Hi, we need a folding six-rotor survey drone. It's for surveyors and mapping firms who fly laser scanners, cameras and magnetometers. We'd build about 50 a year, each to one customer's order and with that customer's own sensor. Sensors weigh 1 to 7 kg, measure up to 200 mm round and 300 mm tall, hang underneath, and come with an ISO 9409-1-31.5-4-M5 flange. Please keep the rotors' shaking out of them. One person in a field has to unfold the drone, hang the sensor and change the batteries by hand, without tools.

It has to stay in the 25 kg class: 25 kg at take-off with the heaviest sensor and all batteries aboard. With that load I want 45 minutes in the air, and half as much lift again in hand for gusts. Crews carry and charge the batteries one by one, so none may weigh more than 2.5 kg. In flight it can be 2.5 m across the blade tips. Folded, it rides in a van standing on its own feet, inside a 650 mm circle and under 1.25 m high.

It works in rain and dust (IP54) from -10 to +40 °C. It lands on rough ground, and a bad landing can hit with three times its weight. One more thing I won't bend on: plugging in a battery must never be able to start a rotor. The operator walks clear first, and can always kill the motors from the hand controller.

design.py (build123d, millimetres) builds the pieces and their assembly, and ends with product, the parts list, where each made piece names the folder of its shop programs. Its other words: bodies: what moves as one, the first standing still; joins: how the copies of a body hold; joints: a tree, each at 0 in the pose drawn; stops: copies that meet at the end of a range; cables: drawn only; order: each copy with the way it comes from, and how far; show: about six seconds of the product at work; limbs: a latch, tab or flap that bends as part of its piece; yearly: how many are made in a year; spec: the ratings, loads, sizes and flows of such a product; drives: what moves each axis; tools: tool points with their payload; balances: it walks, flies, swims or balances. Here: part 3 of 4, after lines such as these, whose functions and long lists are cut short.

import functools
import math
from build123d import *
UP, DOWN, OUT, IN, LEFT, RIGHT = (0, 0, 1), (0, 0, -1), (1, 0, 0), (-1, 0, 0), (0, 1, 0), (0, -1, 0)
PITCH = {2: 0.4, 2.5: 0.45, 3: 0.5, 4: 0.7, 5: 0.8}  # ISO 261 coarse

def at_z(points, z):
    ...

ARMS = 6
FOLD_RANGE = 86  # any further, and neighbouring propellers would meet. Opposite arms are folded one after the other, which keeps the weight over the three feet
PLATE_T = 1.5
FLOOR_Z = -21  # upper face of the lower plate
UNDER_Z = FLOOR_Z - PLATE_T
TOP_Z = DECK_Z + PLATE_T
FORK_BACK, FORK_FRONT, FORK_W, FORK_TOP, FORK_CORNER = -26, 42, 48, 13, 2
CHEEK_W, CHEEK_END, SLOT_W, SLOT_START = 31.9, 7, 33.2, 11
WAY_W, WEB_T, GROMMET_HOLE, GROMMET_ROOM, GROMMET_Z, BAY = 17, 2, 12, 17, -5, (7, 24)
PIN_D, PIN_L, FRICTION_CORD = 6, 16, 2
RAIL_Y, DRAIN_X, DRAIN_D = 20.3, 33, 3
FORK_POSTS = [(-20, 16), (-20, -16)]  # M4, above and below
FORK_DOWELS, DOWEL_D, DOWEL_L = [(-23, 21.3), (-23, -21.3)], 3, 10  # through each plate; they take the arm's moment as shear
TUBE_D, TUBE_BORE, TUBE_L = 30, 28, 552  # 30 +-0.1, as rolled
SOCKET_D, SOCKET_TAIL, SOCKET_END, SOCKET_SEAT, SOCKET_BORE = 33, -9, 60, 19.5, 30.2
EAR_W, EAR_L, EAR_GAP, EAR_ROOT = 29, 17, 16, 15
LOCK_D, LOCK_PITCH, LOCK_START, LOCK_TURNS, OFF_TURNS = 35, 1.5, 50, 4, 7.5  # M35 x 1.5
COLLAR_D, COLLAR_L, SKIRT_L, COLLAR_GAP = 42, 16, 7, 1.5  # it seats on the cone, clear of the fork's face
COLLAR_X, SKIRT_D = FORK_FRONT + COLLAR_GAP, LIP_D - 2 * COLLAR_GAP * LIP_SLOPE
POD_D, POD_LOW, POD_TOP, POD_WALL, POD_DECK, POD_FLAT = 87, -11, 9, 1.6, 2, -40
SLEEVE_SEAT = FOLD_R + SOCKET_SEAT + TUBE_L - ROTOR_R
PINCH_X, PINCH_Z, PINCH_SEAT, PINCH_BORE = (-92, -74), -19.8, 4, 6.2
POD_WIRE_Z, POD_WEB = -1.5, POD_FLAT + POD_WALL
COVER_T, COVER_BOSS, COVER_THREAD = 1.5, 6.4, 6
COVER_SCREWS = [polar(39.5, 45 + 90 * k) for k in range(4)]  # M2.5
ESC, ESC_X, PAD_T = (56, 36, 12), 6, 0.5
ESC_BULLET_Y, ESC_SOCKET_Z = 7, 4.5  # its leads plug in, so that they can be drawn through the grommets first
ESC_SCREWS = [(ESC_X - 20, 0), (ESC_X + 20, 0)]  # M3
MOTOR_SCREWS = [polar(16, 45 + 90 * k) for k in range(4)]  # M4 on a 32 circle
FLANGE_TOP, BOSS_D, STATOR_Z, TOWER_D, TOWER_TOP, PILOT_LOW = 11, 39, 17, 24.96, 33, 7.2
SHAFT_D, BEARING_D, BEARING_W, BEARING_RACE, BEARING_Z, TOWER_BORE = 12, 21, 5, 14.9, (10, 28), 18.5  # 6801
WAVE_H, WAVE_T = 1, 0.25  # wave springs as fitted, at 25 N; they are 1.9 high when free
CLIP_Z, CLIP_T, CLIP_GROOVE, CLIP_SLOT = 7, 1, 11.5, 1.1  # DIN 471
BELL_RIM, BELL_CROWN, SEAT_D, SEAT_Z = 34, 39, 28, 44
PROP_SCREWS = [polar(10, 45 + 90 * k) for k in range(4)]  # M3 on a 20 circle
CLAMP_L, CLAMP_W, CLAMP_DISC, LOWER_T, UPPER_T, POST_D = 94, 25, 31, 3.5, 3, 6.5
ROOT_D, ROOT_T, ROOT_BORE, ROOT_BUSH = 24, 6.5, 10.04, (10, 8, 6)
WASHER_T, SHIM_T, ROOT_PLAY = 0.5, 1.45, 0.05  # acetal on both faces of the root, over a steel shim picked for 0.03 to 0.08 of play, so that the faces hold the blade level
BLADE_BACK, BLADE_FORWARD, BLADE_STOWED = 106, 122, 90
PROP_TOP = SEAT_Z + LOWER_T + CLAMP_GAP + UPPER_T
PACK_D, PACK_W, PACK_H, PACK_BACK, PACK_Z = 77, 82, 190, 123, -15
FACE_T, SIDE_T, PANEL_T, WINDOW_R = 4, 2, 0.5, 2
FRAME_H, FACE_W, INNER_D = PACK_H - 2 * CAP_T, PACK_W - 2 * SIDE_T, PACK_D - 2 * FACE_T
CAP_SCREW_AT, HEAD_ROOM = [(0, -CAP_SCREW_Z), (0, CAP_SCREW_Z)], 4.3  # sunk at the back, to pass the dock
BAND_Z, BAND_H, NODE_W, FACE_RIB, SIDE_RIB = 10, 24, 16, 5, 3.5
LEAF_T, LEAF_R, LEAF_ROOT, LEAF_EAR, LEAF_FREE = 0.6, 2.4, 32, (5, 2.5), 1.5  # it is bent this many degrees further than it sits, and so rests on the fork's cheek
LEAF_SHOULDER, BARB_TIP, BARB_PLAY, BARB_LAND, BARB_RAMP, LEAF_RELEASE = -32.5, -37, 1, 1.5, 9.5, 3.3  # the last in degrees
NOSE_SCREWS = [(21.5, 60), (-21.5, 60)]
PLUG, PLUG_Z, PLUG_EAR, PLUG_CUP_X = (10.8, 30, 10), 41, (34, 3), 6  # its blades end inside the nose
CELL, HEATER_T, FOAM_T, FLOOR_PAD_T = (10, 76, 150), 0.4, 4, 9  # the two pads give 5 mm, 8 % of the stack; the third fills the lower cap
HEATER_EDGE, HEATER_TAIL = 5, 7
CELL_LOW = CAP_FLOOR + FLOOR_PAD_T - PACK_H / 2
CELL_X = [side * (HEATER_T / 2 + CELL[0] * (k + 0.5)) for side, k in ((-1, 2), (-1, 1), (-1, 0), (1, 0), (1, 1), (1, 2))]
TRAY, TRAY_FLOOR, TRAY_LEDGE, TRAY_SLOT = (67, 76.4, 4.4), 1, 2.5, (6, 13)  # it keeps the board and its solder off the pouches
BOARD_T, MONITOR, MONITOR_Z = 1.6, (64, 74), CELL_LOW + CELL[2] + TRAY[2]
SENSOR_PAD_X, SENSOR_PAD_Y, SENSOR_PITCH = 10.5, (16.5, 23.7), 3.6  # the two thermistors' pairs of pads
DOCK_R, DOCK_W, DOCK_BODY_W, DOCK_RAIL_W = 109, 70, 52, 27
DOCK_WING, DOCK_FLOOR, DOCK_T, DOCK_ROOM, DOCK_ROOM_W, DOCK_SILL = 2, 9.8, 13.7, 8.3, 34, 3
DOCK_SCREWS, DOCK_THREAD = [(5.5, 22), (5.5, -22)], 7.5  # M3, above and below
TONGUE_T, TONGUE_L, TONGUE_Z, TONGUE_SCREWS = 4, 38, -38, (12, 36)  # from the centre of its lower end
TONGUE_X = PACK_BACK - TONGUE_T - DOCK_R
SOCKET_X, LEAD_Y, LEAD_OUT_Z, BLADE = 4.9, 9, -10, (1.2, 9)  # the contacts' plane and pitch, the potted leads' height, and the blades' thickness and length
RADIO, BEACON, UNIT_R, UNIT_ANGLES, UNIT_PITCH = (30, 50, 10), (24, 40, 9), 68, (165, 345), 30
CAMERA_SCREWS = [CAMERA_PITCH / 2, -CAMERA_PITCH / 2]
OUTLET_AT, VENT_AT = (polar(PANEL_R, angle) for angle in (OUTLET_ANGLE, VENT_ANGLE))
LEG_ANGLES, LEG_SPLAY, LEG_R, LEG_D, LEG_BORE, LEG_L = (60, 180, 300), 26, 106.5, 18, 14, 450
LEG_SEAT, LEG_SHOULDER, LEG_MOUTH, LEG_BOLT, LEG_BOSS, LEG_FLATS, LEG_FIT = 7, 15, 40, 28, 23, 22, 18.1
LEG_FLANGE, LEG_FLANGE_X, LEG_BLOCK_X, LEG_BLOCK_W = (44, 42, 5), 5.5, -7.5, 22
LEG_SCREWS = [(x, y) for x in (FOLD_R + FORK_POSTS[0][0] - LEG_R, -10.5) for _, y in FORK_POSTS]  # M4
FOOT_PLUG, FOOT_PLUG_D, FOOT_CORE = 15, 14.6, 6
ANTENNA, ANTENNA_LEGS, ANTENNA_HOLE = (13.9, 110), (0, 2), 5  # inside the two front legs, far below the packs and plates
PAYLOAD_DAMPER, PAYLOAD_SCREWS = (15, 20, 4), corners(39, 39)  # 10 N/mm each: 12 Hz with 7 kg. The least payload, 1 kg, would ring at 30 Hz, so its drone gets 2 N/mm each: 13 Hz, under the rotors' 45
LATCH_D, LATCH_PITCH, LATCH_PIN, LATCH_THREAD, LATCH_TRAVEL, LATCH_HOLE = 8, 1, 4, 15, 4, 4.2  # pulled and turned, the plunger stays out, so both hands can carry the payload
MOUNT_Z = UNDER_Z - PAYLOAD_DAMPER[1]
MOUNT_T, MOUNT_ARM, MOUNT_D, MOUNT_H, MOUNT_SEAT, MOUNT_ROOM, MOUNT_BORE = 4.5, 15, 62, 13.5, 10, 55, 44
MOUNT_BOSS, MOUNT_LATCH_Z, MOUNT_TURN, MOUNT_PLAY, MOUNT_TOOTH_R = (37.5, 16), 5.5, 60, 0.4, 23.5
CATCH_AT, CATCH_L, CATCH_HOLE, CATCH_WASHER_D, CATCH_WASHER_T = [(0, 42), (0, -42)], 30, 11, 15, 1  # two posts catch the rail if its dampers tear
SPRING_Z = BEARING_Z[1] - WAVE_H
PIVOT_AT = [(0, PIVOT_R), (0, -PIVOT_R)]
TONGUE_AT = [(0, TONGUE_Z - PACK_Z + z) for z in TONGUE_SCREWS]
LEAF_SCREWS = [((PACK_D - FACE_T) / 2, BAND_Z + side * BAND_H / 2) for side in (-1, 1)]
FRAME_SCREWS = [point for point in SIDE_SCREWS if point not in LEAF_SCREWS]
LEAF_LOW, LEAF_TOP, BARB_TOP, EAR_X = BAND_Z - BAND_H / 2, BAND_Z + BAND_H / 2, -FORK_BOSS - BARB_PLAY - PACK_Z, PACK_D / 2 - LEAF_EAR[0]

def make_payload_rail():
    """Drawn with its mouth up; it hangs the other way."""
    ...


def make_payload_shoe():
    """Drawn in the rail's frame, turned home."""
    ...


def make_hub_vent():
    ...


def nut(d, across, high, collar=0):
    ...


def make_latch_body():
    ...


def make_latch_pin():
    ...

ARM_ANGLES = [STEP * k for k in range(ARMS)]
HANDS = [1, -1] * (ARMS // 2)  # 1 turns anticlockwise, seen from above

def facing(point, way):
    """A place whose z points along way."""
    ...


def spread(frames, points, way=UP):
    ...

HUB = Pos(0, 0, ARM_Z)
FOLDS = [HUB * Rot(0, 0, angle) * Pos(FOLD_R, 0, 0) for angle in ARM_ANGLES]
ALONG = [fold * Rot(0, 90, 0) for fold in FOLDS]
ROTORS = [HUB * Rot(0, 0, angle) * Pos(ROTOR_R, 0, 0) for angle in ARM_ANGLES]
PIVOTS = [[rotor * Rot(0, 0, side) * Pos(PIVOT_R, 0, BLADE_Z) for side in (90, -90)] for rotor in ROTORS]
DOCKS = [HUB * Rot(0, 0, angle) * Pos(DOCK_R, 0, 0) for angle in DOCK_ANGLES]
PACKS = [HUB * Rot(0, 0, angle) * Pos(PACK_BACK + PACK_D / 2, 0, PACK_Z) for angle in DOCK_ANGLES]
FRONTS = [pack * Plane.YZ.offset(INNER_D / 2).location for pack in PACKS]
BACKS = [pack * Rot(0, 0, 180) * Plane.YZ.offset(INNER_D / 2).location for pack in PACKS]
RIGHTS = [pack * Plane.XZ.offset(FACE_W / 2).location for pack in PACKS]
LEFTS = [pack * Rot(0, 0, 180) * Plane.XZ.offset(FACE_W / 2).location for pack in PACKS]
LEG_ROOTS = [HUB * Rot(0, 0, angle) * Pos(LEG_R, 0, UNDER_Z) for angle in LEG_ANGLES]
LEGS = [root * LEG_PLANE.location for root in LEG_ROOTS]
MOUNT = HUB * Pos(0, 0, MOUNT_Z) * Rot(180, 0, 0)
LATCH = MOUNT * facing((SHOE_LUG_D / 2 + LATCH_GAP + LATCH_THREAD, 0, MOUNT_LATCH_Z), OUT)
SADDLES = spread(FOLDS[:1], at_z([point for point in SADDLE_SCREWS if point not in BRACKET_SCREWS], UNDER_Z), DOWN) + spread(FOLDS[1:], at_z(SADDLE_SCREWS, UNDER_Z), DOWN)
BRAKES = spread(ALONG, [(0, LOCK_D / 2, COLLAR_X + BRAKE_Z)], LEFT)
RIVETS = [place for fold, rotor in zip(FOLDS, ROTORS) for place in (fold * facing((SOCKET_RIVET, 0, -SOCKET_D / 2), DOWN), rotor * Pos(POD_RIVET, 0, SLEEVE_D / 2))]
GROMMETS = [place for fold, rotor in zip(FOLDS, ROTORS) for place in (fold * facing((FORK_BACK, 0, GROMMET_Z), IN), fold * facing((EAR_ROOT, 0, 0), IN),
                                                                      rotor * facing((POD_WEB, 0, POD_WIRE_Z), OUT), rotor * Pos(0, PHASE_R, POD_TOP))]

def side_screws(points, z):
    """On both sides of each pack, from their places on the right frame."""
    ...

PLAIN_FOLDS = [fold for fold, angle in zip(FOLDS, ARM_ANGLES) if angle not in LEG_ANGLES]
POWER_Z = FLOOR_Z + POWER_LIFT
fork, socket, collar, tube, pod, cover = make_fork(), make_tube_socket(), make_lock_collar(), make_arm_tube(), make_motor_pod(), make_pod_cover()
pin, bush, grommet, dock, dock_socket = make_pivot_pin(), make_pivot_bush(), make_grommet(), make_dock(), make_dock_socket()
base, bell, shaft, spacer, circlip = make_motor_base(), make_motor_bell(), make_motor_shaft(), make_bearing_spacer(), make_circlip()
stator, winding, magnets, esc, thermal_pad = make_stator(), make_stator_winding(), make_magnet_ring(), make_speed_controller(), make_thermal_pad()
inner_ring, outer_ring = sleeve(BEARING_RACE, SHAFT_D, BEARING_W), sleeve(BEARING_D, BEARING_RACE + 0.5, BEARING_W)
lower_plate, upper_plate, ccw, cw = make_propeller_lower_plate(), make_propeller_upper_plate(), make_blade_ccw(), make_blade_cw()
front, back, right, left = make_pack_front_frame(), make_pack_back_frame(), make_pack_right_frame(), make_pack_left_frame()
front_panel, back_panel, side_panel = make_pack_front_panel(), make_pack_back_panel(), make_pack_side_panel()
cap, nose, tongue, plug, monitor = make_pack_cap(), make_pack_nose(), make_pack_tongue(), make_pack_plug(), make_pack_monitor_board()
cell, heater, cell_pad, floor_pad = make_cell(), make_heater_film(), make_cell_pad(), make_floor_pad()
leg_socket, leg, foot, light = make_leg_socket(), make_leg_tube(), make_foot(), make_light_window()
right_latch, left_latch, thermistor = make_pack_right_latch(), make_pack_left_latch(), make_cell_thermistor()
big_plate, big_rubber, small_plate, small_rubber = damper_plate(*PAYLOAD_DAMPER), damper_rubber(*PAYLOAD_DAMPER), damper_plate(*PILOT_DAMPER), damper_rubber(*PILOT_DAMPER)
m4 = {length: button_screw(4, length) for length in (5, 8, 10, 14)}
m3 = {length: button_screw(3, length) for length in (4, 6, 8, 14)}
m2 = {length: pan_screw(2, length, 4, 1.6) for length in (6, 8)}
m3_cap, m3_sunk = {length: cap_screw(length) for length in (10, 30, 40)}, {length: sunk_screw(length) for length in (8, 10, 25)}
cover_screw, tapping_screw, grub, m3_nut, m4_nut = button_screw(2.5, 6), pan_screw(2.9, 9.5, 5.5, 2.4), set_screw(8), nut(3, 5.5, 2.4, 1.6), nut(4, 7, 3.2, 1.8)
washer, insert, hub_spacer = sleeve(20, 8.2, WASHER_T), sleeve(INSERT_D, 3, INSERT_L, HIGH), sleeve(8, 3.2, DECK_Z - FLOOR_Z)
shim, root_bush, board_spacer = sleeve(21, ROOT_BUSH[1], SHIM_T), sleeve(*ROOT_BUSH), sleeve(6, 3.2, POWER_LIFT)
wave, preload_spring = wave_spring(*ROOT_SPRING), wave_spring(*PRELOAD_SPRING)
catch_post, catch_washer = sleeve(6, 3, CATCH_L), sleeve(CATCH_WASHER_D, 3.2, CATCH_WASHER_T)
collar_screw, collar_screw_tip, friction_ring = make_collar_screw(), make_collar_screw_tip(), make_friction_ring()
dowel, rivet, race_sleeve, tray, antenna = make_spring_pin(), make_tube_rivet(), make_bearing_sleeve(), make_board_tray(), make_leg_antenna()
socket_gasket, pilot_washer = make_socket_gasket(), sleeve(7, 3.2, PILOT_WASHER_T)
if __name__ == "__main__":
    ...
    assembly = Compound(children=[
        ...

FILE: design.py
        HUB * facing((*OUTLET_AT, UNDER_Z), DOWN) * nut(16, 18, 2),  # Outlet nut-1
        HUB * facing((*VENT_AT, UNDER_Z), DOWN) * make_hub_vent(),  # Hub vent-1
        HUB * Pos(*VENT_AT, FLOOR_Z) * nut(12, 15, 3),  # Vent nut-1

        *[p * big_plate for p in spread([HUB], at_z(PAYLOAD_SCREWS, UNDER_Z), DOWN) + spread([HUB], at_z(PAYLOAD_SCREWS, MOUNT_Z))],  # Payload damper plate
        *[p * big_rubber for p in spread([HUB], at_z(PAYLOAD_SCREWS, MOUNT_Z))],  # Payload damper rubber
        *[p * m4[5] for p in spread([HUB], at_z(PAYLOAD_SCREWS, FLOOR_Z))],  # Damper screw, thread lock
        *[p * m4[8] for p in spread([HUB], at_z(PAYLOAD_SCREWS, MOUNT_Z - MOUNT_T), DOWN)],  # Rail screw, thread lock
        MOUNT * make_payload_rail(),  # Payload rail-1
        *[p * catch_post for p in spread([HUB], at_z(CATCH_AT, UNDER_Z), DOWN)],  # Catch post
        *[p * catch_washer for p in spread([HUB], at_z(CATCH_AT, UNDER_Z - CATCH_L), DOWN)],  # Catch washer
        *[p * m3[8] for p in spread([HUB], at_z(CATCH_AT, FLOOR_Z)) + spread([HUB], at_z(CATCH_AT, UNDER_Z - CATCH_L - CATCH_WASHER_T), DOWN)],  # Catch screw, thread lock
        MOUNT * make_payload_shoe(),  # Payload shoe-1
        LATCH * make_latch_body(),  # Latch body-1
        LATCH * make_latch_pin(),  # Latch pin-1

        MOUNT * facing((MOUNT_BOSS[0], 0, MOUNT_LATCH_Z), OUT) * nut(LATCH_D, 13, 4),  # Latch nut-1

        *[p * leg_socket for p in LEG_ROOTS],  # Leg socket
        *[p * m4[14] for p in spread(LEG_ROOTS, at_z(LEG_SCREWS, -LEG_FLANGE[2]), DOWN)],  # Leg socket screw, thread lock
        *[p * m4_nut for p in spread(LEG_ROOTS, at_z(LEG_SCREWS[2:], PLATE_T))],  # Leg socket nut
        *[p * Pos(0, 0, LEG_SEAT) * leg for p in LEGS],  # Leg tube
        *[p * Pos(0, 0, LEG_SEAT + LEG_L) * foot for p in LEGS],  # Foot
        *[LEGS[k] * Pos(0, 0, LEG_SEAT + LEG_L - FOOT_PLUG - 5) * antenna for k in ANTENNA_LEGS],  # Leg antenna
        *[p * m3_cap[30] for p in spread(LEGS, [(LEG_FLATS / 2, 0, LEG_BOLT)], OUT)],  # Leg bolt
        *[p * m3_nut for p in spread(LEGS, [(-LEG_FLATS / 2, 0, LEG_BOLT)], IN)],  # Leg nut

        *[p * dock for p in DOCKS],  # Dock
        *[p * m3[8] for p in spread(DOCKS, at_z(DOCK_SCREWS, UNDER_Z), DOWN) + spread(DOCKS, at_z(DOCK_SCREWS, TOP_Z))],  # Dock screw, thread lock
        *[p * Pos(SOCKET_X, 0, 0) * dock_socket for p in DOCKS],  # Dock socket
        *[p * Pos(SOCKET_X, 0, TOP_Z) * socket_gasket for p in DOCKS],  # Socket gasket

        *[p * fork for p in FOLDS],  # Fork
        *[p * m4[10] for p in spread(FOLDS, at_z(FORK_POSTS, TOP_Z)) + spread(PLAIN_FOLDS, at_z(FORK_POSTS, UNDER_Z), DOWN)],  # Fork screw, thread lock
        *[p * m3[8] for p in SADDLES],  # Saddle screw, thread lock
        *[p * dowel for p in spread(FOLDS, at_z(FORK_DOWELS, UNDER_Z), DOWN) + spread(FOLDS, at_z(FORK_DOWELS, TOP_Z))],  # Fork dowel
        *[p * grommet for p in GROMMETS],  # Grommet
        *[p * facing((0, side * FORK_W / 2, 0), (0, -side, 0)) * pin for p in FOLDS for side in (1, -1)],  # Pivot pin
        *[p * grub for p in spread(FOLDS, [(0, y, PIN_D / 2 + 8) for y in (RAIL_Y, -RAIL_Y)])],  # Pin set screw, thread lock
        *[p * facing((0, side * EAR_W / 2, 0), (0, side, 0)) * bush for p in FOLDS for side in (1, -1)],  # Pivot bush
        *[p * friction_ring for p in spread(FOLDS, [(0, side * (EAR_W + CHEEK_W) / 4, 0) for side in (1, -1)], LEFT)],  # Friction ring
        *[p * socket for p in ALONG],  # Tube socket
        *[p * Pos(0, 0, COLLAR_X) * collar for p in ALONG],  # Lock collar
        *[p * collar_screw for p in BRAKES],  # Collar screw
        *[p * collar_screw_tip for p in BRAKES],  # Collar screw tip
        *[p * Pos(0, 0, SOCKET_SEAT) * tube for p in ALONG],  # Arm tube
        *[p * rivet for p in RIVETS],  # Tube rivet

        *[p * pod for p in ROTORS],  # Motor pod
        *[p * m3_cap[10] for p in spread(ROTORS, [(x, PINCH_SEAT, PINCH_Z) for x in PINCH_X], LEFT)],  # Pinch screw, thread lock
        *[p * Pos(0, 0, POD_LOW - COVER_T) * cover for p in ROTORS],  # Pod cover
        *[p * cover_screw for p in spread(ROTORS, at_z(COVER_SCREWS, POD_LOW - COVER_T), DOWN)],  # Cover screw, thread lock
        *[p * Pos(ESC_X, 0, POD_LOW) * thermal_pad for p in ROTORS],  # Thermal pad
        *[p * Pos(ESC_X, 0, POD_LOW + PAD_T) * esc for p in ROTORS],  # Speed controller
        *[p * m3[6] for p in spread(ROTORS, at_z(ESC_SCREWS, POD_LOW - COVER_T), DOWN)],  # Controller screw, thread lock
        *[p * base for p in ROTORS],  # Motor base
        *[p * m4[8] for p in spread(ROTORS, at_z(MOTOR_SCREWS, POD_TOP - POD_DECK), DOWN)],  # Motor screw, thread lock
        *[p * Pos(0, 0, STATOR_Z) * stator for p in ROTORS],  # Motor stator
        *[p * Pos(0, 0, STATOR_Z) * winding for p in ROTORS],  # Motor winding
        *[p * Pos(0, 0, z) * outer_ring for p in ROTORS for z in BEARING_Z],  # Bearing outer ring
        *[p * Pos(0, 0, z) * inner_ring for p in ROTORS for z in BEARING_Z],  # Bearing inner ring
        *[p * Pos(0, 0, z) * spacer for p in ROTORS for z in (CLIP_Z + CLIP_T, TOWER_TOP)],  # Bearing spacer
        *[p * Pos(0, 0, BEARING_Z[0] + BEARING_W) * race_sleeve for p in ROTORS],  # Bearing sleeve
        *[p * Pos(0, 0, SPRING_Z) * preload_spring for p in ROTORS],  # Bearing wave spring
        *[p * Pos(0, 0, CLIP_Z) * circlip for p in ROTORS],  # Shaft circlip
        *[p * shaft for p in ROTORS],  # Motor shaft
        *[p * bell for p in ROTORS],  # Motor bell
        *[p * magnets for p in ROTORS],  # Motor magnet ring

        *[p * Pos(0, 0, SEAT_Z) * lower_plate for p in ROTORS],  # Propeller lower plate
        *[p * Pos(0, 0, PROP_TOP - UPPER_T) * upper_plate for p in ROTORS],  # Propeller upper plate
        *[p * m3_sunk[25] for p in spread(ROTORS, at_z(PROP_SCREWS, PROP_TOP))],  # Propeller screw, thread lock
        *[p * m4[10] for p in spread(ROTORS, at_z(PIVOT_AT, SEAT_Z), DOWN)],  # Pivot screw, thread lock
        *[p * Pos(0, 0, z) * washer for pair in PIVOTS for p in pair for z in (ROOT_T / 2, -ROOT_T / 2 - WASHER_T)],  # Root washer
        *[p * Pos(0, 0, -ROOT_T / 2 - WASHER_T - SHIM_T) * shim for pair in PIVOTS for p in pair],  # Root shim
        *[p * Pos(0, 0, -ROOT_T / 2 - WASHER_T - SHIM_T - WAVE_H) * wave for pair in PIVOTS for p in pair],  # Wave washer
        *[p * Pos(0, 0, -ROOT_BUSH[2] / 2) * root_bush for pair in PIVOTS for p in pair],  # Root bush
        *[p * ccw for pair in PIVOTS[0::2] for p in pair],  # Propeller blade CCW
        *[p * cw for pair in PIVOTS[1::2] for p in pair],  # Propeller blade CW

        *[p * front for p in FRONTS],  # Pack front frame
        *[p * back for p in BACKS],  # Pack back frame
        *[p * right for p in RIGHTS],  # Pack right frame
        *[p * left for p in LEFTS],  # Pack left frame
        *[p * front_panel for p in FRONTS],  # Pack front panel
        *[p * back_panel for p in BACKS],  # Pack back panel
        *[p * side_panel for pair in zip(RIGHTS, LEFTS) for p in pair],  # Pack side panel
        *[p * Rot(turn, 0, 0) * Pos(0, 0, FRAME_H / 2) * cap for p in PACKS for turn in (180, 0)],  # Pack cap
        *[p * m2[6] for p in side_screws(FRAME_SCREWS, SIDE_T)],  # Pack screw, thread lock
        *[p * Pos(0, 0, SIDE_T) * right_latch for p in RIGHTS],  # Pack right latch
        *[p * Pos(0, 0, SIDE_T) * left_latch for p in LEFTS],  # Pack left latch
        *[p * m2[6] for p in side_screws(LEAF_SCREWS, SIDE_T + LEAF_T)],  # Latch screw, thread lock
        *[p * m2[8] for p in spread(FRONTS, at_z(CAP_SCREW_AT, FACE_T))],  # Front cap screw, thread lock
        *[p * m2[6] for p in spread(BACKS, at_z(CAP_SCREW_AT, SIDE_T))],  # Back cap screw, thread lock
        *[p * Pos(0, 0, FACE_T) * nose for p in BACKS],  # Pack nose
        *[p * m3_sunk[10] for p in spread(BACKS, at_z(NOSE_SCREWS, 0), DOWN)],  # Nose screw
        *[p * Plane((TONGUE_X, 0, TONGUE_Z), x_dir=UP, z_dir=OUT).location * tongue for p in DOCKS],  # Pack tongue
        *[p * m3_sunk[8] for p in spread(BACKS, at_z(TONGUE_AT, 0), DOWN)],  # Tongue screw, thread lock
        *[p * Pos(SOCKET_X, 0, PACK_Z + PLUG_Z) * plug for p in DOCKS],  # Pack plug
        *[p * Pos(x, 0, CELL_LOW) * Rot(0, 0, 180 * k) * cell for p in PACKS for k, x in enumerate(CELL_X)],  # Battery cell
        *[p * Pos(0, 0, CELL_LOW + HEATER_EDGE) * heater for p in PACKS],  # Heater film
        *[p * Pos(CELL_X[-1] + CELL[0] / 2, 0, CELL_LOW + CELL[2]) * thermistor for p in PACKS],  # Cell thermistor
        *[p * Pos(0, CELL_LOW + CELL[2] / 2, -PANEL_T - FOAM_T) * cell_pad for pair in zip(FRONTS, BACKS) for p in pair],  # Cell pad
        *[p * Pos(0, 0, CELL_LOW - FLOOR_PAD_T) * floor_pad for p in PACKS],  # Floor pad
        *[p * Pos(0, 0, CELL_LOW + CELL[2]) * tray for p in PACKS],  # Board tray
        *[p * Pos(0, 0, MONITOR_Z) * monitor for p in PACKS],  # Pack monitor board
    ])


# The product

UNITS = range(ARMS)


def of(k, name, count=1):
    """The copies of a piece that belong to arm, pack or leg k."""
    return [f"{name}-{k * count + i + 1}" for i in range(count)]


def one(k, name):
    return f"{name}-{k + 1}"


def spot(frame, point=(0, 0, 0)):
    return [round(c, 3) for c in (frame * Pos(point)).position]


def heading(frame, way):
    return [round(c, 5) + 0 for c in ((frame * Pos(Vector(way).normalized())).position - frame.position)]


def put(copies, way=None, travel=20, frame=HUB, **more):
    step = {"put": [copies] if isinstance(copies, str) else copies}
    return step | ({"from": heading(frame, way), "travel": travel} if way else {}) | more


def group(name, *steps):
    return {"group": name, "steps": list(steps)}


def thread(male, d, pitch, start, end):
    return {"male": male, "d": d, "pitch": pitch, "from": list(start), "to": list(end)}


def tapped(points, d, depth):
    return [thread(False, d, PITCH[d], (x, y, 0), (x, y, depth)) for x, y in points]


def made(folder, material, finish, **more):
    return {"folder": folder, "material": material, "finish": finish} | more


def bought(name, material, finish, grams, **more):
    return {"bought": name, "material": material, "finish": finish, "grams": grams} | more


def screw(size, finish="blackened stainless steel"):
    return {"bought": size, "finish": finish}


def blades(k):
    return of(k // 2, "Propeller blade CCW" if HANDS[k] > 0 else "Propeller blade CW", 2)


AL6061, AL7075, ANODISED, BLACK = "aluminium 6061-T6", "aluminium 7075-T6", "black anodised", "black plastic"
MOTOR = "frameless brushless outrunner motor set 8108, 110 rpm/V, 44.4 V, 36 slots, 42 magnets, 1.5 N m, sensorless"
PLUNGER = "index plunger M8x1, pin 4, travel 4, with rest position"
BEARING = "deep groove ball bearing 6801-2RS C3, 12 x 21 x 5, sealed"
BLADE_SOLD = "folding propeller blade 28 x 10.6 inch, {}, carbon fibre on a foam core, solid root 6.5 +-0.1, to 4500 rpm, in balanced pairs"
BRAKE = "set screw with nylon tip M3 x 4, socket 1.5"
BIG_DAMPER, SMALL_DAMPER = "soft silicone buffer mount 15 x 20 M4, two tapped holes, 10 N/mm", "silicone gel mount 8 x 8 M3, two tapped holes, 0.55 N/mm"
BUTTON, OUTLET = "membrane key 35 x 0.8, momentary, with lit rim, printed carbon tracks and ribbon tail, self-adhesive, IP67, 24 V 50 mA", "GX aviation connector, 16 mm panel socket, 8 pins, 125 V, 5 A"
UNIT_HOLES = tapped([(0, UNIT_PITCH / 2), (0, -UNIT_PITCH / 2)], 3, 6)

PIECES = {
    "Lower plate": made("lower_plate", AL7075, ANODISED),
    "Upper plate": made("upper_plate", AL7075, ANODISED),
    "Hub shell": made("hub_shell", "ASA", BLACK),
    "Shell frame": made("shell_frame", "ASA", BLACK),
    "Shell gasket": made("shell_gasket", "foam", "black rubber"),
    "Dome gasket": made("dome_gasket", "foam", "black rubber"),
    "Dome": made("dome", "ASA", BLACK),
    "Light window": made("light_window", "PETG", "white plastic"),
    "Power board": made("power_board", "FR4", "green plastic"),
    "Autopilot board": made("autopilot_board", "FR4", "green plastic"),
    "Autopilot weight": made("autopilot_weight", "stainless steel 304", "stainless steel"),
    "Camera bracket": made("camera_bracket", "aluminium 5052-H32", ANODISED),
    "Socket gasket": made("socket_gasket", "foam", "black rubber"),
    "Payload rail": made("payload_rail", AL6061, ANODISED),
    "Payload shoe": made("payload_shoe", AL6061, ANODISED),
    "Leg socket": made("leg_socket", AL6061, ANODISED),
    "Foot": made("foot", "rubber EPDM", "black rubber"),
    "Dock": made("dock", AL6061, ANODISED),
    "Fork": made("fork", AL7075, ANODISED),
    "Tube socket": made("tube_socket", AL7075, ANODISED, threads=[thread(True, LOCK_D, LOCK_PITCH, (0, 0, LOCK_START), (0, 0, SOCKET_END))]),
    "Lock collar": made("lock_collar", AL7075, ANODISED, threads=[thread(False, LOCK_D, LOCK_PITCH, (0, 0, SKIRT_L), (0, 0, COLLAR_L))]),
    "Motor pod": made("motor_pod", AL6061, ANODISED),
    "Pod cover": made("pod_cover", "aluminium 5052-H32", ANODISED),
    "Thermal pad": bought("silicone thermal pad 54 x 34 x 0.5, 3 W/mK", "silicone", "grey rubber", 2.5),
    "Motor base": made("motor_base", AL6061, "aluminium"),
    "Motor shaft": made("motor_shaft", "stainless steel 420", "stainless steel"),
    "Motor bell": made("motor_bell", AL6061, ANODISED),
    "Bearing spacer": made("bearing_spacer", "stainless steel 303", "stainless steel"),
    "Bearing sleeve": made("bearing_sleeve", AL7075, "aluminium"),
    "Propeller lower plate": made("propeller_lower_plate", AL7075, ANODISED),
    "Propeller upper plate": made("propeller_upper_plate", AL7075, ANODISED),
    "Pack front frame": made("pack_front_frame", AL6061, ANODISED),
    "Pack back frame": made("pack_back_frame", AL6061, ANODISED),
    "Pack right frame": made("pack_right_frame", AL6061, ANODISED),
    "Pack left frame": made("pack_left_frame", AL6061, ANODISED),
    "Pack right latch": made("pack_right_latch", "stainless spring steel 301", "blackened steel", flexible=True),
    "Pack left latch": made("pack_left_latch", "stainless spring steel 301", "blackened steel", flexible=True),
    "Pack front panel": made("pack_front_panel", "phenolic laminate", "#34363a plastic"),
    "Pack back panel": made("pack_back_panel", "phenolic laminate", "#34363a plastic"),
    "Pack side panel": made("pack_side_panel", "phenolic laminate", "#34363a plastic"),
    "Pack cap": made("pack_cap", AL6061, ANODISED),
    "Pack nose": made("pack_nose", "ASA", BLACK),
    "Pack tongue": made("pack_tongue", AL7075, ANODISED),
    "Cell pad": made("cell_pad", "foam", "dark grey rubber"),
    "Floor pad": made("floor_pad", "foam", "dark grey rubber"),
    "Board tray": made("board_tray", "ASA", BLACK),
    "Pack monitor board": made("pack_monitor_board", "FR4", "green plastic"),

    "Propeller blade CCW": bought(BLADE_SOLD.format("anticlockwise"), "carbon fibre", "dark grey plastic", 38),
    "Propeller blade CW": bought(BLADE_SOLD.format("clockwise"), "carbon fibre", "dark grey plastic", 38),
    "Arm tube": bought("roll-wrapped carbon fibre tube 30 x 28, outside +-0.1, cut to 552 and drilled in a jig", "carbon fibre", BLACK, 79),
    "Leg tube": bought("roll-wrapped glass fibre tube 18 x 14, black twill, cut to 450 and cross-drilled", "glass fibre epoxy", BLACK, 86),
    "Leg antenna": bought("sleeve dipole antenna 2.4 GHz in a foam jacket, 13.9 x 110, with coaxial lead and MMCX plug", "polyethylene", BLACK, 8),
    "Motor stator": bought(MOTOR, "electrical steel", "dark grey steel", 67),
    "Motor winding": bought(MOTOR, "copper", "copper", 45),
    "Motor magnet ring": bought(MOTOR, "steel and neodymium magnets", "black paint", 58),
    "Bearing outer ring": bought(BEARING, "stainless steel 440C", "stainless steel", 3.8),
    "Bearing inner ring": bought(BEARING, "stainless steel 440C", "stainless steel", 2.2),
    "Bearing wave spring": bought("wave spring washer for bearing 6801, 20.6 x 17.6 x 0.25, 25 N", "stainless spring steel", "stainless steel", 0.18, flexible=True),
    "Shaft circlip": bought("shaft circlip DIN 471 12 x 1, groove 11.5 x 1.1", "spring steel", "blackened spring steel", 0.5),
    "Speed controller": bought("potted sensorless speed controller (ESC) 12S 60 V 60 A, freewheeling, opto-isolated input, plug-in leads", "aluminium", ANODISED, 52,
                               threads=tapped([(x - ESC_X, y) for x, y in ESC_SCREWS], 3, 5)),
    "Battery cell": bought("lithium polymer pouch cell 3.7 V 17 Ah, NMC, 5 C", "lithium polymer", "silver plastic", 255),
    "Heater film": bought("polyimide heating film 22 V 20 W with thermal fuse and 10k NTC thermistor", "polyimide", "#c8781e plastic", 5),
    "Cell thermistor": bought("film thermistor 10k NTC, 75 x 3.6 x 0.5, with insulated leads", "polyimide", "#c8781e plastic", 0.2),
    "Pack plug": bought("blade battery connector, plug, 2 x 60 A and data", "PA6-GF30", BLACK, 9),
    "Dock socket": bought("blade battery connector, floating touch-proof receptacle with potted leads, 2 x 60 A and data", "PA6-GF30", BLACK, 15),
    "GNSS receiver": bought("GNSS receiver module with patch antenna, compass and two lamps, 5 V 0.2 A", "FR4", "green plastic", 32),
    "Data radio": bought("data and video radio module 2.4 GHz, two MMCX antenna sockets, Ethernet, UART and a switched output, 12 V 0.6 A", "ABS", "dark grey plastic", 38, threads=UNIT_HOLES),
    "Locator beacon": bought("locator beacon module with its own cell, 5 V 0.1 A", "ABS", "orange plastic", 14, threads=UNIT_HOLES),
    "Camera": bought("sealed 720p camera module, 12 V 0.1 A", "aluminium", BLACK, 9, threads=[thread(False, 2, PITCH[2], (x, 0, 0), (x, 5.5, 0)) for x in CAMERA_SCREWS]),
    "Arming button": bought(BUTTON, "polyester", BLACK, 1),
    "Payload outlet": bought(OUTLET, "zinc alloy, nickel plated", "nickel", 11, threads=[thread(True, 16, 1, (0, 0, 0), (0, 0, 11.5))]),
    "Outlet nut": bought("thin brass nut M16 x 1, 18 across flats", "brass", "nickel", 1.3, threads=[thread(False, 16, 1, (0, 0, 0), (0, 0, 2))]),
    "Hub vent": bought("screw-in membrane vent M12 x 1.5, ePTFE, IP67, with its seal", "pa6", BLACK, 2, threads=[thread(True, 12, 1.5, (0, 0, 0), (0, 0, -6))]),
    "Vent nut": bought("thin brass nut M12 x 1.5, 15 across flats", "brass", "nickel", 2, threads=[thread(False, 12, 1.5, (0, 0, 0), (0, 0, 3))]),
    "Latch body": bought(PLUNGER, "stainless steel 303", "stainless steel", 6, threads=[thread(True, LATCH_D, LATCH_PITCH, (0, 0, -1), (0, 0, -LATCH_THREAD))]),
    "Latch pin": bought(PLUNGER, "stainless steel pin, plastic knob", BLACK, 6),
    "Payload damper plate": bought(BIG_DAMPER, "zinc steel", "zinc steel", 3, threads=tapped([(0, 0)], 4, 4)),
    "Payload damper rubber": bought(BIG_DAMPER, "silicone rubber, 30 shore a", "black rubber", 2.9),
    "Autopilot damper plate": bought(SMALL_DAMPER, "zinc steel", "zinc steel", 0.5, threads=tapped([(0, 0)], 3, 3)),
    "Autopilot damper rubber": bought(SMALL_DAMPER, "silicone rubber gel", "grey rubber", 0.3),
    "Pivot bush": bought("flanged plain bush 6 x 8 x 6, flange 12, plastic", "filled pa6 with solid lubricant", "dark grey plastic", 0.28),
    "Grommet": bought("rubber grommet for a 12 mm hole, 12 x 8, 2 mm panel", "rubber", "black rubber", 0.95, flexible=True),
    "Camera grommet": bought("rubber grommet for a 5 mm hole, 5 x 3, 1.5 mm panel", "rubber", "black rubber", 0.19, flexible=True),
    "Hub spacer": bought("aluminium round spacer M3 x 30, plain, outside 8", "aluminium", "plain aluminium", 3.42),
    "Catch post": bought("aluminium round spacer M3 x 30, threaded, outside 6", "aluminium", "plain aluminium", 1.8, threads=tapped([(0, 0)], 3, CATCH_L)),
    "Catch washer": bought("penny washer M3, 15 x 1", "stainless steel 304", "stainless steel", 1.3),
    "Root shim": bought("ground shim washer 8 x 21, picked from 1.2 to 1.7 in steps of 0.05", "stainless steel 420", "stainless steel", 3.3),
    "Root washer": bought("acetal thrust washer 8.2 x 20 x 0.5", "acetal (POM)", BLACK, 0.18),
    "Root bush": bought("plain bush 8 x 10 x 6, solid bronze", "phosphor bronze", "bronze", 1.5),
    "Fork dowel": bought("slotted spring pin ISO 8752 3 x 10, heavy duty, 6.32 kN", "stainless spring steel", "stainless steel", 0.33, flexible=True),
    "Tube rivet": bought("blind rivet 3 x 6, dome, aluminium, grip 1.5 to 3.5", "aluminium AlMg3.5", ANODISED, 0.3, set=True),
    "Pivot pin": bought("hardened pull dowel pin 6 m6 x 16 with M4 thread, ISO 8735", "stainless steel 420", "stainless steel", 2.9),
    "Collar screw": bought(BRAKE, "stainless steel 304", "blackened stainless steel", 0.11, threads=[thread(True, 3, PITCH[3], (0, 0, 0.75), (0, 0, 4))]),
    "Collar screw tip": bought(BRAKE, "pa66", "white nylon", 0.003),
    "Board spacer": bought("round spacer M3 x 5, bore 3.2, outside 6, nylon", "pa6", "natural white nylon", 0.12),
    "Nose screw": bought("countersunk thread-forming screw for plastics 3 x 10", "stainless steel 304", "stainless steel", 0.5,
                         threads=[thread(True, 3, -1.3, (0, 0, -1.86), (0, 0, -10))]),
    "Friction ring": {"bought": "ORING 12x2", "material": "rubber EPDM, 90 shore a"},
    "Wave washer": bought("wave spring washer for bearing 626, 18.6 x 15.3 x 0.25, 25 N", "stainless spring steel", "stainless steel", 0.172, flexible=True),
    "Latch nut": screw("ISO4035 M8x1", "stainless steel"),
    "Shell insert": {"bought": "INSERT M3x5"},
    "Autopilot washer": {"bought": "NYLON M3"},
    "Board nut": {"bought": "ISO10511 M3"},
    "Leg nut": screw("ISO10511 M3"),
    "Leg socket nut": {"bought": "ISO10511 M4"},
    "Dome screw": screw("TAPPING 2.9x9.5"),
    "Receiver screw": screw("TAPPING 2.9x9.5"),
    "Shell screw, nylon patch": screw("ISO4762 M3x40"),
    "Leg bolt": screw("ISO4762 M3x30"),
    "Pinch screw, thread lock": screw("ISO4762 M3x10"),
    "Pin set screw, thread lock": screw("ISO4026 M3x8"),
    "Pack screw, thread lock": screw("ISO7045 M2x6", "stainless steel"),
    "Latch screw, thread lock": screw("ISO7045 M2x6", "stainless steel"),
    "Front cap screw, thread lock": screw("ISO7045 M2x8", "stainless steel"),
    "Back cap screw, thread lock": screw("ISO7045 M2x6", "stainless steel"),
    "Camera screw, thread lock": screw("ISO7045 M2x6", "stainless steel"),
    "Cover screw, thread lock": screw("ISO7380 M2.5x6"),
    "Autopilot screw, thread lock": screw("ISO7380 M3x4"),
    "Weight screw, thread lock": screw("ISO7380 M3x6"),
    "Radio screw, nylon patch": screw("ISO7380 M3x6"),
    "Controller screw, thread lock": screw("ISO7380 M3x6"),
    "Dock screw, thread lock": screw("ISO7380 M3x8"),
    "Saddle screw, thread lock": screw("ISO7380 M3x8", "stainless steel"),
    "Bracket screw, thread lock": screw("ISO7380 M3x8", "stainless steel"),
    "Catch screw, thread lock": screw("ISO7380 M3x8"),
    "Board screw": screw("ISO7380 M3x14"),
    "Damper screw, thread lock": screw("ISO7380 M4x5"),
    "Rail screw, thread lock": screw("ISO7380 M4x8"),
    "Motor screw, thread lock": screw("ISO7380 M4x8"),
    "Fork screw, thread lock": screw("ISO7380 M4x10"),
    "Pivot screw, thread lock": screw("ISO7380 M4x10"),
    "Leg socket screw, thread lock": screw("ISO7380 M4x14"),
    "Tongue screw, thread lock": screw("ISO10642 M3x8"),
    "Propeller screw, thread lock": screw("ISO10642 M3x25"),
}

ON_ARM = {"Tube socket": 1, "Pivot bush": 2, "Friction ring": 2, "Arm tube": 1, "Tube rivet": 2, "Motor pod": 1, "Pinch screw, thread lock": 2, "Pod cover": 1, "Cover screw, thread lock": 4, "Thermal pad": 1,
          "Speed controller": 1, "Controller screw, thread lock": 2, "Motor base": 1, "Motor screw, thread lock": 4, "Motor stator": 1, "Motor winding": 1, "Bearing outer ring": 2,
          "Bearing wave spring": 1}
ON_ROTOR = {"Motor bell": 1, "Motor shaft": 1, "Motor magnet ring": 1, "Bearing inner ring": 2, "Bearing spacer": 2, "Bearing sleeve": 1, "Shaft circlip": 1,
            "Propeller lower plate": 1, "Propeller upper plate": 1, "Propeller screw, thread lock": 4, "Pivot screw, thread lock": 2, "Root washer": 4, "Root shim": 2, "Wave washer": 2}
ON_COLLAR = {"Lock collar": 1, "Collar screw": 1, "Collar screw tip": 1}
IN_PACK = {"Pack back frame": 1, "Pack front frame": 1, "Pack right frame": 1, "Pack left frame": 1, "Pack front panel": 1, "Pack back panel": 1,
           "Pack side panel": 2, "Pack cap": 2, "Pack screw, thread lock": 28, "Front cap screw, thread lock": 2, "Back cap screw, thread lock": 2, "Pack nose": 1, "Nose screw": 2,
           "Pack tongue": 1, "Tongue screw, thread lock": 2, "Pack plug": 1, "Battery cell": 6, "Heater film": 1, "Cell pad": 2, "Floor pad": 1, "Board tray": 1, "Pack monitor board": 1,
           "Cell thermistor": 1, "Pack right latch": 1, "Pack left latch": 1, "Latch screw, thread lock": 4}
UNLOCKED = 360 * LOCK_TURNS
BODIES = {"hub": ["Lower plate-1"], "payload shoe": ["Payload shoe-1"], "payload latch": ["Latch pin-1"]}
# The seams of the hub's wall, and the grommets round their wires, are closed with silicone, which is not drawn
JOINS = [["Shell gasket-1", "Shell frame-1", "glue"], ["Shell frame-1", "Hub shell-1", "glue"], ["Camera grommet-1", "Lower plate-1", "snap"],
         *[[c, "Dome-1", "glue"] for c in [*of(0, "Light window", 2), "Dome gasket-1", "Arming button-1"]], *[[c, "Lower plate-1", "glue"] for c in of(0, "Hub spacer", ARMS)],
         *[[c, "Shell frame-1", "press"] for c in of(0, "Shell insert", ARMS)],  # they are melted in with a hot tip
         *[[one(k, "Foot"), one(k, "Leg tube"), "press"] for k in range(len(LEGS))],
         *[[one(i, "Leg antenna"), one(k, "Leg tube"), "glue"] for i, k in enumerate(ANTENNA_LEGS)]]
JOINTS = [{"name": "payload", "type": "hinge", "on": "hub", "moves": "payload shoe", "at": spot(MOUNT, (0, 0, MOUNT_SEAT)), "axis": DOWN, "range": [-MOUNT_TURN, 0],
           "after": {"payload latch": LATCH_TRAVEL}, "holds_by": ["Latch pin-1", "Payload shoe-1"]},  # turned back to its stop, the shoe is lowered out
          {"name": "payload latch", "type": "slide", "on": "hub", "moves": "payload latch", "at": spot(LATCH), "axis": OUT, "range": [0, LATCH_TRAVEL]}]
STOPS, DRIVES, LIMBS = [{"joint": "payload", "at": at, "between": ["Payload shoe-1", "Payload rail-1"]} for at in (-MOUNT_TURN, 0)], [], []
for k in UNITS:
    n, cells, grommets = k + 1, of(k, "Battery cell", len(CELL_X)), of(k, "Grommet", 4)
    for body, pieces in (("arm", ON_ARM), ("rotor", ON_ROTOR), ("pack", IN_PACK), ("collar", ON_COLLAR)):
        BODIES[f"{body} {n}"] = [copy for name, count in pieces.items() for copy in of(k, name, count)]
    BODIES[f"arm {n}"] += grommets[1:]
    JOINS += [[copy, one(k, panel), "snap"] for copy, panel in zip(grommets, ("Fork", "Tube socket", "Motor pod", "Motor pod"))]
    JOINS += [[one(k, a), one(k, b), how] for a, b, how in (
        ("Arm tube", "Tube socket", "glue"), ("Arm tube", "Motor pod", "clamp"), ("Motor stator", "Motor base", "glue"),
        ("Motor shaft", "Motor bell", "press"), ("Motor magnet ring", "Motor bell", "glue"), ("Shaft circlip", "Motor shaft", "snap"),
        ("Pack front panel", "Pack front frame", "glue"), ("Pack back panel", "Pack back frame", "glue"), ("Pack monitor board", "Board tray", "glue"),
        ("Socket gasket", "Dock socket", "press"))]
    JOINS += [[of(k, "Bearing outer ring", 2)[0], one(k, "Motor base"), "glue"], *[[*pair, "glue"] for pair in zip(of(k, "Root bush", 2), blades(k))]]
    JOINS += [[one(k, "Socket gasket"), "Upper plate-1", "glue"], *[[copy, one(k, "Arm tube"), "stake"] for copy in of(k, "Tube rivet", 2)],
              *[[copy, one(k, "Fork"), "press"] for copy in of(k, "Fork dowel", 2) + of(k + ARMS, "Fork dowel", 2)]]
    # The pack's frames, caps and nose and the pod's cover are screwed up wet, on a sealant that keeps the rain out of every seam
    faces, sides = ([one(k, f"Pack {side} frame") for side in pair] for pair in (("front", "back"), ("right", "left")))
    JOINS += [[a, b, "glue"] for a, b in [*((a, b) for a in faces for b in sides), *((a, b) for a in of(k, "Pack cap", 2) for b in faces + sides),
                                          (one(k, "Pack nose"), faces[1]), (one(k, "Pod cover"), one(k, "Motor pod"))]]
    for a, b in (("Pivot bush", "Tube socket"), ("Bearing inner ring", "Motor shaft")):
        JOINS += [[copy, one(k, b), "press"] for copy in of(k, a, 2)]
    stack = [of(k, "Cell pad", 2)[1], *cells[:3], one(k, "Heater film"), *cells[3:], of(k, "Cell pad", 2)[0]]
    JOINS += [[a, b, "glue"] for a, b in [*zip(stack, stack[1:]), (stack[0], one(k, "Pack back panel")), (stack[-1], one(k, "Pack front panel")),
                                          (one(k, "Floor pad"), cells[2]), (one(k, "Board tray"), cells[2]), (one(k, "Cell thermistor"), cells[-1]),
                                          *zip(of(k, "Pack side panel", 2), (one(k, "Pack right frame"), one(k, "Pack left frame")))]]
    JOINS += [[cell, one(k, "Pack monitor board"), "solder"] for cell in cells]
    JOINTS += [
        {"name": f"fold {n}", "type": "hinge", "on": "hub", "moves": f"arm {n}", "at": spot(FOLDS[k]), "axis": heading(FOLDS[k], RIGHT), "range": [0, FOLD_RANGE],
         "after": {f"lock {n}": UNLOCKED}, "holds_by": [one(k, "Lock collar"), one(k, "Fork")]},
        {"name": f"lock {n}", "type": "screw", "on": f"arm {n}", "moves": f"collar {n}", "at": spot(FOLDS[k], (COLLAR_X, 0, 0)), "axis": heading(FOLDS[k], OUT),
         "pitch": LOCK_PITCH, "range": [0, 360 * OFF_TURNS], "comes_out": True},  # it runs off its thread but stays on the tube
        {"name": f"rotor {n}", "type": "hinge", "on": f"arm {n}", "moves": f"rotor {n}", "at": spot(ROTORS[k], (0, 0, STATOR_Z)), "axis": [0, 0, HANDS[k]]},
        {"name": f"pack {n}", "type": "slide", "on": "hub", "moves": f"pack {n}", "at": spot(DOCKS[k], (DOCK_FLOOR, 0, 0)), "axis": UP, "range": [0, 2 * TONGUE_L],
         "comes_out": True, "after": {f"{name} latch {n}": LEAF_RELEASE for name in ("right", "left")}, "holds_by": [one(k, "Pack right latch"), one(k, "Fork")]}]
    for name, frame, side in (("right", RIGHTS[k], 1), ("left", LEFTS[k], -1)):
        ends = sorted([side * (BARB_TIP - 1), side * LEAF_ROOT])
        LIMBS.append({"name": f"{name} latch {n}", "of": one(k, f"Pack {name} latch"), "box": [[ends[0], LEAF_LOW - 1, -1], [ends[1], LEAF_TOP + 1, BAND_H]],
                      "at": spot(frame, (side * LEAF_ROOT, BAND_Z, SIDE_T + LEAF_T / 2)), "axis": [0, 0, -side], "range": [0, LEAF_RELEASE]})
    for side, pivot, blade, bush_copy, washer_copy in zip("ab", PIVOTS[k], blades(k), of(k, "Root bush", 2), of(k, "Root washer", 4)[1::2]):
        BODIES[f"blade {n}{side}"] = [blade, bush_copy]
        JOINTS.append({"name": f"blade {n}{side}", "type": "hinge", "on": f"rotor {n}", "moves": f"blade {n}{side}", "at": spot(pivot), "axis": UP,
                       "range": sorted([-BLADE_BACK * HANDS[k], BLADE_FORWARD * HANDS[k]]), "holds_by": [washer_copy, blade]})
    STOPS += [{"joint": f"fold {n}", "at": at, "between": [one(k, "Tube socket"), one(k, "Fork")]} for at in (0, FOLD_RANGE)]
    STOPS.append({"joint": f"pack {n}", "at": 0, "between": [one(k, "Pack tongue"), one(k, "Dock")]})
    DRIVES.append({"joint": f"rotor {n}", "by": [one(k, "Motor stator"), one(k, "Motor magnet ring")], "rated": 1.5, "peak": 2.6, "speed": 24000, "brake": False})

def arm_steps(k):
    n, arm = k + 1, FOLDS[k]
    outer, inner, spacers, bushes, pins = (of(k, name, 2) for name in ("Bearing outer ring", "Bearing inner ring", "Bearing spacer", "Pivot bush", "Pivot pin"))
    rings, grommets, rivets = of(k, "Friction ring", 2), of(k, "Grommet", 4), of(k, "Tube rivet", 2)
    return [
        group(f"bell {n}", put(one(k, "Motor bell")), put(one(k, "Motor shaft"), UP, 45), put(one(k, "Motor magnet ring"), DOWN, 30), put(spacers[1], DOWN, 35)),
        group(f"motor {n}", put(one(k, "Motor base")), put([outer[0], inner[0]], DOWN, 12), put(one(k, "Bearing sleeve"), UP, 20), put(one(k, "Bearing wave spring"), UP, 12),
              put([outer[1], inner[1]], UP, 12), put([one(k, "Motor stator"), one(k, "Motor winding")], UP, 25), put(f"@bell {n}", UP, 35), put(spacers[0], DOWN, 10), put(one(k, "Shaft circlip"), DOWN, 10)),
        group(f"controller {n}", put(one(k, "Pod cover")), put(one(k, "Thermal pad"), UP), put(one(k, "Speed controller"), UP), put(of(k, "Controller screw, thread lock", 2), DOWN)),
        group(f"pod {n}", put(one(k, "Motor pod")), put(grommets[2], OUT, 10, arm), put(grommets[3], UP, 10), put(f"@motor {n}", UP),
              put(of(k, "Motor screw, thread lock", 4), DOWN, 30)),
        group(f"arm {n}", put(one(k, "Tube socket")), put(grommets[1], OUT, 50, arm), put(bushes[0], LEFT, 12, arm), put(bushes[1], RIGHT, 12, arm),
              put(rings[0], LEFT, 5, arm), put(rings[1], RIGHT, 5, arm), put(one(k, "Arm tube"), OUT, 50, arm), put(rivets[0], DOWN, 10)),
        put(f"@arm {n}", path=[[0, 0, 1.6], [65 * c for c in heading(arm, OUT)]]),
        put(pins[0], LEFT, 20, arm), put(pins[1], RIGHT, 20, arm), put(of(k, "Pin set screw, thread lock", 2), UP),
        put(one(k, "Lock collar"), OUT, TUBE_L, arm), put([one(k, "Collar screw"), one(k, "Collar screw tip")], LEFT, 10, arm),
        put(f"@pod {n}", OUT, 60, arm), put(rivets[1], UP, 10), put(of(k, "Pinch screw, thread lock", 2), LEFT, 25, arm),
        put(f"@controller {n}", DOWN, 30), put(of(k, "Cover screw, thread lock", 4), DOWN)]


def pack_steps(k):
    n, pack = k + 1, PACKS[k]
    cells, pads, panels, caps, screws = (of(k, name, IN_PACK[name]) for name in ("Battery cell", "Cell pad", "Pack side panel", "Pack cap", "Pack screw, thread lock"))
    layers = [*cells[1:3], one(k, "Heater film"), *cells[3:], one(k, "Cell thermistor"), pads[0]]
    latch_screws = of(k, "Latch screw, thread lock", 4)
    return [
        group(f"nose {n}", put(one(k, "Pack nose")), put(one(k, "Pack plug"), OUT, 20, pack)),
        group(f"cells {n}", put(cells[0]), *[put(layer, OUT, 15, pack) for layer in layers], put(pads[1], IN, 15, pack), put(one(k, "Floor pad"), DOWN),
              put(one(k, "Board tray"), UP), put(one(k, "Pack monitor board"), UP)),
        group(f"front {n}", put(one(k, "Pack front frame")), put(one(k, "Pack front panel"), IN, 10, pack)),
        group(f"right {n}", put(one(k, "Pack right frame")), put(panels[0], LEFT, 10, pack)),
        group(f"left {n}", put(one(k, "Pack left frame")), put(panels[1], RIGHT, 10, pack)),
        group(f"pack {n}", put(one(k, "Pack back frame")), put(one(k, "Pack tongue"), IN, 10, pack), put(of(k, "Tongue screw, thread lock", 2), OUT, 15, pack),
              put(f"@nose {n}", IN, 15, pack), put(of(k, "Nose screw", 2), OUT, 15, pack), put(one(k, "Pack back panel"), OUT, 10, pack),
              put(f"@cells {n}", OUT, 15, pack), put(caps[0], DOWN), put(caps[1], UP), put(of(k, "Back cap screw, thread lock", 2), IN, 15, pack), put(f"@front {n}", OUT, 15, pack),
              put(of(k, "Front cap screw, thread lock", 2), OUT, 15, pack), put(f"@right {n}", RIGHT, 15, pack), put(screws[:len(FRAME_SCREWS)], RIGHT, 15, pack),
              put(one(k, "Pack right latch"), RIGHT, 15, pack), put(latch_screws[:2], RIGHT, 15, pack), put(f"@left {n}", LEFT, 15, pack), put(screws[len(FRAME_SCREWS):], LEFT, 15, pack),
              put(one(k, "Pack left latch"), LEFT, 15, pack), put(latch_screws[2:], LEFT, 15, pack)),
        put(f"@pack {n}", UP, 2 * TONGUE_L)]


def propeller_steps(k):
    washers, bushed = of(k, "Root washer", 4), [f"blade {k + 1}{side}" for side in "ab"]
    return [*[group(name, put(blade), put(bush, UP, 10)) for name, blade, bush in zip(bushed, blades(k), of(k, "Root bush", 2))],
            group(f"propeller {k + 1}", put(one(k, "Propeller upper plate")), put(washers[0::2], DOWN), *[put(f"@{name}", DOWN) for name in bushed], put(washers[1::2], DOWN),
                  put(of(k, "Root shim", 2), DOWN), put(of(k, "Wave washer", 2), DOWN), put(one(k, "Propeller lower plate"), DOWN), put(of(k, "Pivot screw, thread lock", 2), DOWN)),
            put(f"@propeller {k + 1}", UP), put(of(k, "Propeller screw, thread lock", 4), UP, 30)]


def leg_steps(k):
    antenna = [put(one(ANTENNA_LEGS.index(k), "Leg antenna"), UP, ANTENNA[1] + 25, LEGS[k])] if k in ANTENNA_LEGS else []
    return [group(f"leg {k + 1}", put(one(k, "Leg tube")), *antenna, put(one(k, "Foot"), UP, 20, LEGS[k])), put(f"@leg {k + 1}", UP, 45, LEGS[k]),
            put(one(k, "Leg bolt"), OUT, 30, LEGS[k]), put(one(k, "Leg nut"), IN, 10, LEGS[k])]


def damper_steps(name, way):
    return [put([one(k, f"{name} plate"), one(k, f"{name} rubber"), one(k + 4, f"{name} plate")], way) for k in range(4)]


ORDER = [
    put("Lower plate-1"), put("Camera grommet-1", UP, 10),
    *damper_steps("Payload damper", DOWN), put(of(0, "Damper screw, thread lock", 4), UP),
    put(of(0, "Catch post", 2), DOWN), put(of(0, "Catch screw, thread lock", 2), UP),
    put("Payload outlet-1", UP), put("Outlet nut-1", DOWN), put("Hub vent-1", DOWN), put("Vent nut-1", UP),
    put(of(0, "Board screw", 4), DOWN), put(of(0, "Board spacer", 4), UP), put("Power board-1", UP), put(of(0, "Board nut", 4), UP),
    put("Payload rail-1", DOWN), put(of(0, "Rail screw, thread lock", 4), DOWN), put(of(0, "Catch washer", 2), DOWN), put(of(1, "Catch screw, thread lock", 2), DOWN),
    *[step for k in UNITS for step in (group(f"fork {k + 1}", put(one(k, "Fork")), put(of(k, "Grommet", 4)[0], IN, 10, FOLDS[k])), put(f"@fork {k + 1}", UP, 40))],
    put(of(0, "Fork dowel", 2 * ARMS), DOWN), put(of(0, "Saddle screw, thread lock", len(SADDLES)), DOWN), put(of(2, "Fork screw, thread lock", ARMS), DOWN),
    put("Camera bracket-1", DOWN), put(of(0, "Bracket screw, thread lock", 2), DOWN), put("Camera-1", LEFT), put(of(0, "Camera screw, thread lock", 2), RIGHT),
    put(of(0, "Leg socket", 3), DOWN), put(of(0, "Leg socket screw, thread lock", 12), DOWN), put(of(0, "Leg socket nut", 6), UP),
    *[put(one(k, "Dock"), OUT, 50, DOCKS[k]) for k in UNITS],
    put(of(0, "Dock screw, thread lock", 2 * ARMS), DOWN), put(of(0, "Hub spacer", ARMS), UP),
    # The leads of docks and arms are plugged into the power board while the hub is still open; an arm's leads are drawn out to its pod with their small ends first
    put(of(0, "Dock socket", ARMS), UP, 35),
    *[step for k in UNITS for step in arm_steps(k)],
    *[step for k in range(len(LEGS)) for step in leg_steps(k)],
    group("deck", put("Upper plate-1"), *damper_steps("Autopilot damper", UP), put(of(0, "Autopilot screw, thread lock", 4), DOWN), put(["Data radio-1", "Locator beacon-1"], UP),
          put(of(0, "Radio screw, nylon patch", 4), DOWN), put("Autopilot weight-1", UP), put(of(0, "Autopilot washer", 4), UP), put("Autopilot board-1", UP),
          put(of(0, "Weight screw, thread lock", 4), UP)),
    put("@deck", UP), put(of(1, "Fork dowel", 2 * ARMS), UP), put(of(0, "Fork screw, thread lock", 2 * ARMS), UP), put(of(1, "Dock screw, thread lock", 2 * ARMS), UP),
    put(of(0, "Socket gasket", ARMS), UP),
    group("dome", put("Dome-1"), put(of(0, "Light window", 2), UP), put("Arming button-1", UP), put("GNSS receiver-1", DOWN, 70), put(of(0, "Receiver screw", 3), DOWN, 70),
          put("Dome gasket-1", DOWN)),
    group("shell", put("Shell frame-1"), put(of(0, "Shell insert", ARMS), DOWN), put("Shell gasket-1", DOWN), put("Hub shell-1", UP), put("@dome", UP), put(of(0, "Dome screw", 3), DOWN)),
    put("@shell", UP, 30), put(of(0, "Shell screw, nylon patch", ARMS), DOWN, 45),
    put("Payload shoe-1", DOWN, turn={"at": spot(MOUNT), "axis": UP, "angle": MOUNT_TURN}),
    group("plunger", put(["Latch body-1", "Latch pin-1"]), put("Latch nut-1", DOWN, 25, LATCH)), put("@plunger", UP, 20, LATCH),
    *[step for k in UNITS for step in pack_steps(k)],
    *[step for k in UNITS for step in propeller_steps(k)]]


def cable(d, finish, *points):
    """Each point is a body, a frame, and a place and a direction in that frame."""
    return {"d": d, "finish": finish, "through": [[body, spot(frame, at), heading(frame, way)] for body, frame, at, way in points]}


def turned(angle):
    return HUB * Rot(0, 0, angle)


def arm_lead(k, d, finish, y, z, socket_y, *start):
    """From the power board through three grommets, the hinge and the tube to the speed controller."""
    arm = f"arm {k + 1}"
    return cable(d, finish, *[("hub", turned(ARM_ANGLES[k]), *point) for point in start],
                 *[("hub", FOLDS[k], (x, y, GROMMET_Z + z), OUT) for x in (FORK_BACK - 3, FORK_BACK + WEB_T + 3)],
                 *[(arm, FOLDS[k], (x, y, z), OUT) for x in (EAR_ROOT - 2, SOCKET_SEAT + 5)],
                 *[(arm, ROTORS[k], (x, y, POD_WIRE_Z + z), OUT) for x in (SLEEVE_SEAT - 5, POD_WEB + 2)],
                 (arm, ROTORS[k], (ESC_X - ESC[0] / 2, socket_y, POD_LOW + PAD_T + ESC_SOCKET_Z), OUT))


def run(d, finish, body, frame, *points):
    return cable(d, finish, *[(body, frame, *point) for point in points])


def sensor_lead(k, x, y, pad_y):
    """From a thermistor up through the tray, and under the board between the rows of tabs."""
    top, way = CELL_LOW + CELL[2], math.copysign(1, SENSOR_PAD_X - x)
    level, lane = top + TRAY[2] / 2, SENSOR_PAD_X + way * y
    return run(0.5, DARK, f"pack {k + 1}", PACKS[k], ((x, y, top), UP), ((x + 2.5 * way, y, level), (way, 0, 0)), ((lane, LEAD_Y, level), LEFT),
               ((SENSOR_PAD_X, pad_y - 2.5, level), LEFT), ((SENSOR_PAD_X, pad_y, MONITOR_Z), UP))


# Rails
#   Pack, 22.2 V 17 Ah: six cells in series on the monitor board, behind two 30 A fuses side by side. A protection chip reads each cell, a shunt and
#     two thermistors (at the heater's middle and on the outermost cell), bleeds each cell at 0.1 A, and opens two 80 V transistors in the minus lead.
#     These stay open, and the blades dead, until the data pin feels a dock, or a charger draws the minus blade down to the cells' minus or below.
#     In a dock the charge transistor is an ideal diode: it closes only while current flows out, so no pack can charge another.
#     Heater, 20 W: its own 2 A fuse and two transistors in series, one of them the protection chip's; its current runs through the shunt.
#   Bus, 44.4 V, 63 A in loaded hover, 150 A at the peak: neighbouring docks lie above and below a middle plane, so opposite packs are in series.
#     Pack plug and dock socket (60 A), 12 AWG leads to an XT60I on the power board; its middle pin takes the data wire to an optocoupler.
#     An empty dock's contacts lie deep in slots 1.3 wide, where no finger, tool or tongue reaches them.
#   12 V 4 A, from a fused converter that feeds nothing else: payload outlet.
#   12 V 3 A, from a second converter: data radio and, through the radio, the camera; the key's lamp. Two coaxial leads run to the antennas in the legs.
#   5 V 2 A, from a third: autopilot and, each behind a resettable fuse, GNSS receiver with its lamps and locator beacon. It never leaves the hub.
#   Spare 5 V 0.2 A, from a regulator on the radio's 12 V: the autopilot takes either through a diode.
# Each motor: three 16 AWG phase wires from its sensorless speed controller (60 A), which 14 AWG leads feed from an XT30 and a 40 A fuse on the power board
#   (10 A for 42 N at 3000 rpm; 25 A for 73 N at 4000 rpm, which takes 41 V). A twisted pair, with a resistor in each core and a clamp,
#   drives the controller's optocoupler. There are no encoders, brakes or fans.
# Motor power: a 100 V transistor in each XT30's minus lead is its contactor. Each gate has its own feed, capacitor and diode, so one that fails leaves five.
#   Docking the packs leaves all six off. The key on the dome sets a first latch and lights up; the rotors are still dead while the operator walks clear.
#   Only then can the autopilot's ARM line, on the hand controller's command, set the second latch, which turns the six on slowly and holds them by itself.
#   The stop switch on the hand controller raises the radio's KILL line. That clears both latches whatever key and autopilot do, and they stay cleared.
#   If the link is lost, the autopilot lands and only then raises its DISARM line, which clears both latches too.
RED, DARK, GREY = "#b02018 rubber", "black rubber", "grey rubber"
BOARD_TOP, SLANT = POWER_Z + BOARD_T, (-0.82, 0, -0.57)
PLUG_X, PLUG_TOP, MONITOR_TOP = DOCK_R + PLUG_CUP_X - PACK_BACK - PACK_D / 2, PLUG_Z + PLUG[2] + 3, MONITOR_Z + BOARD_T
CABLES = []
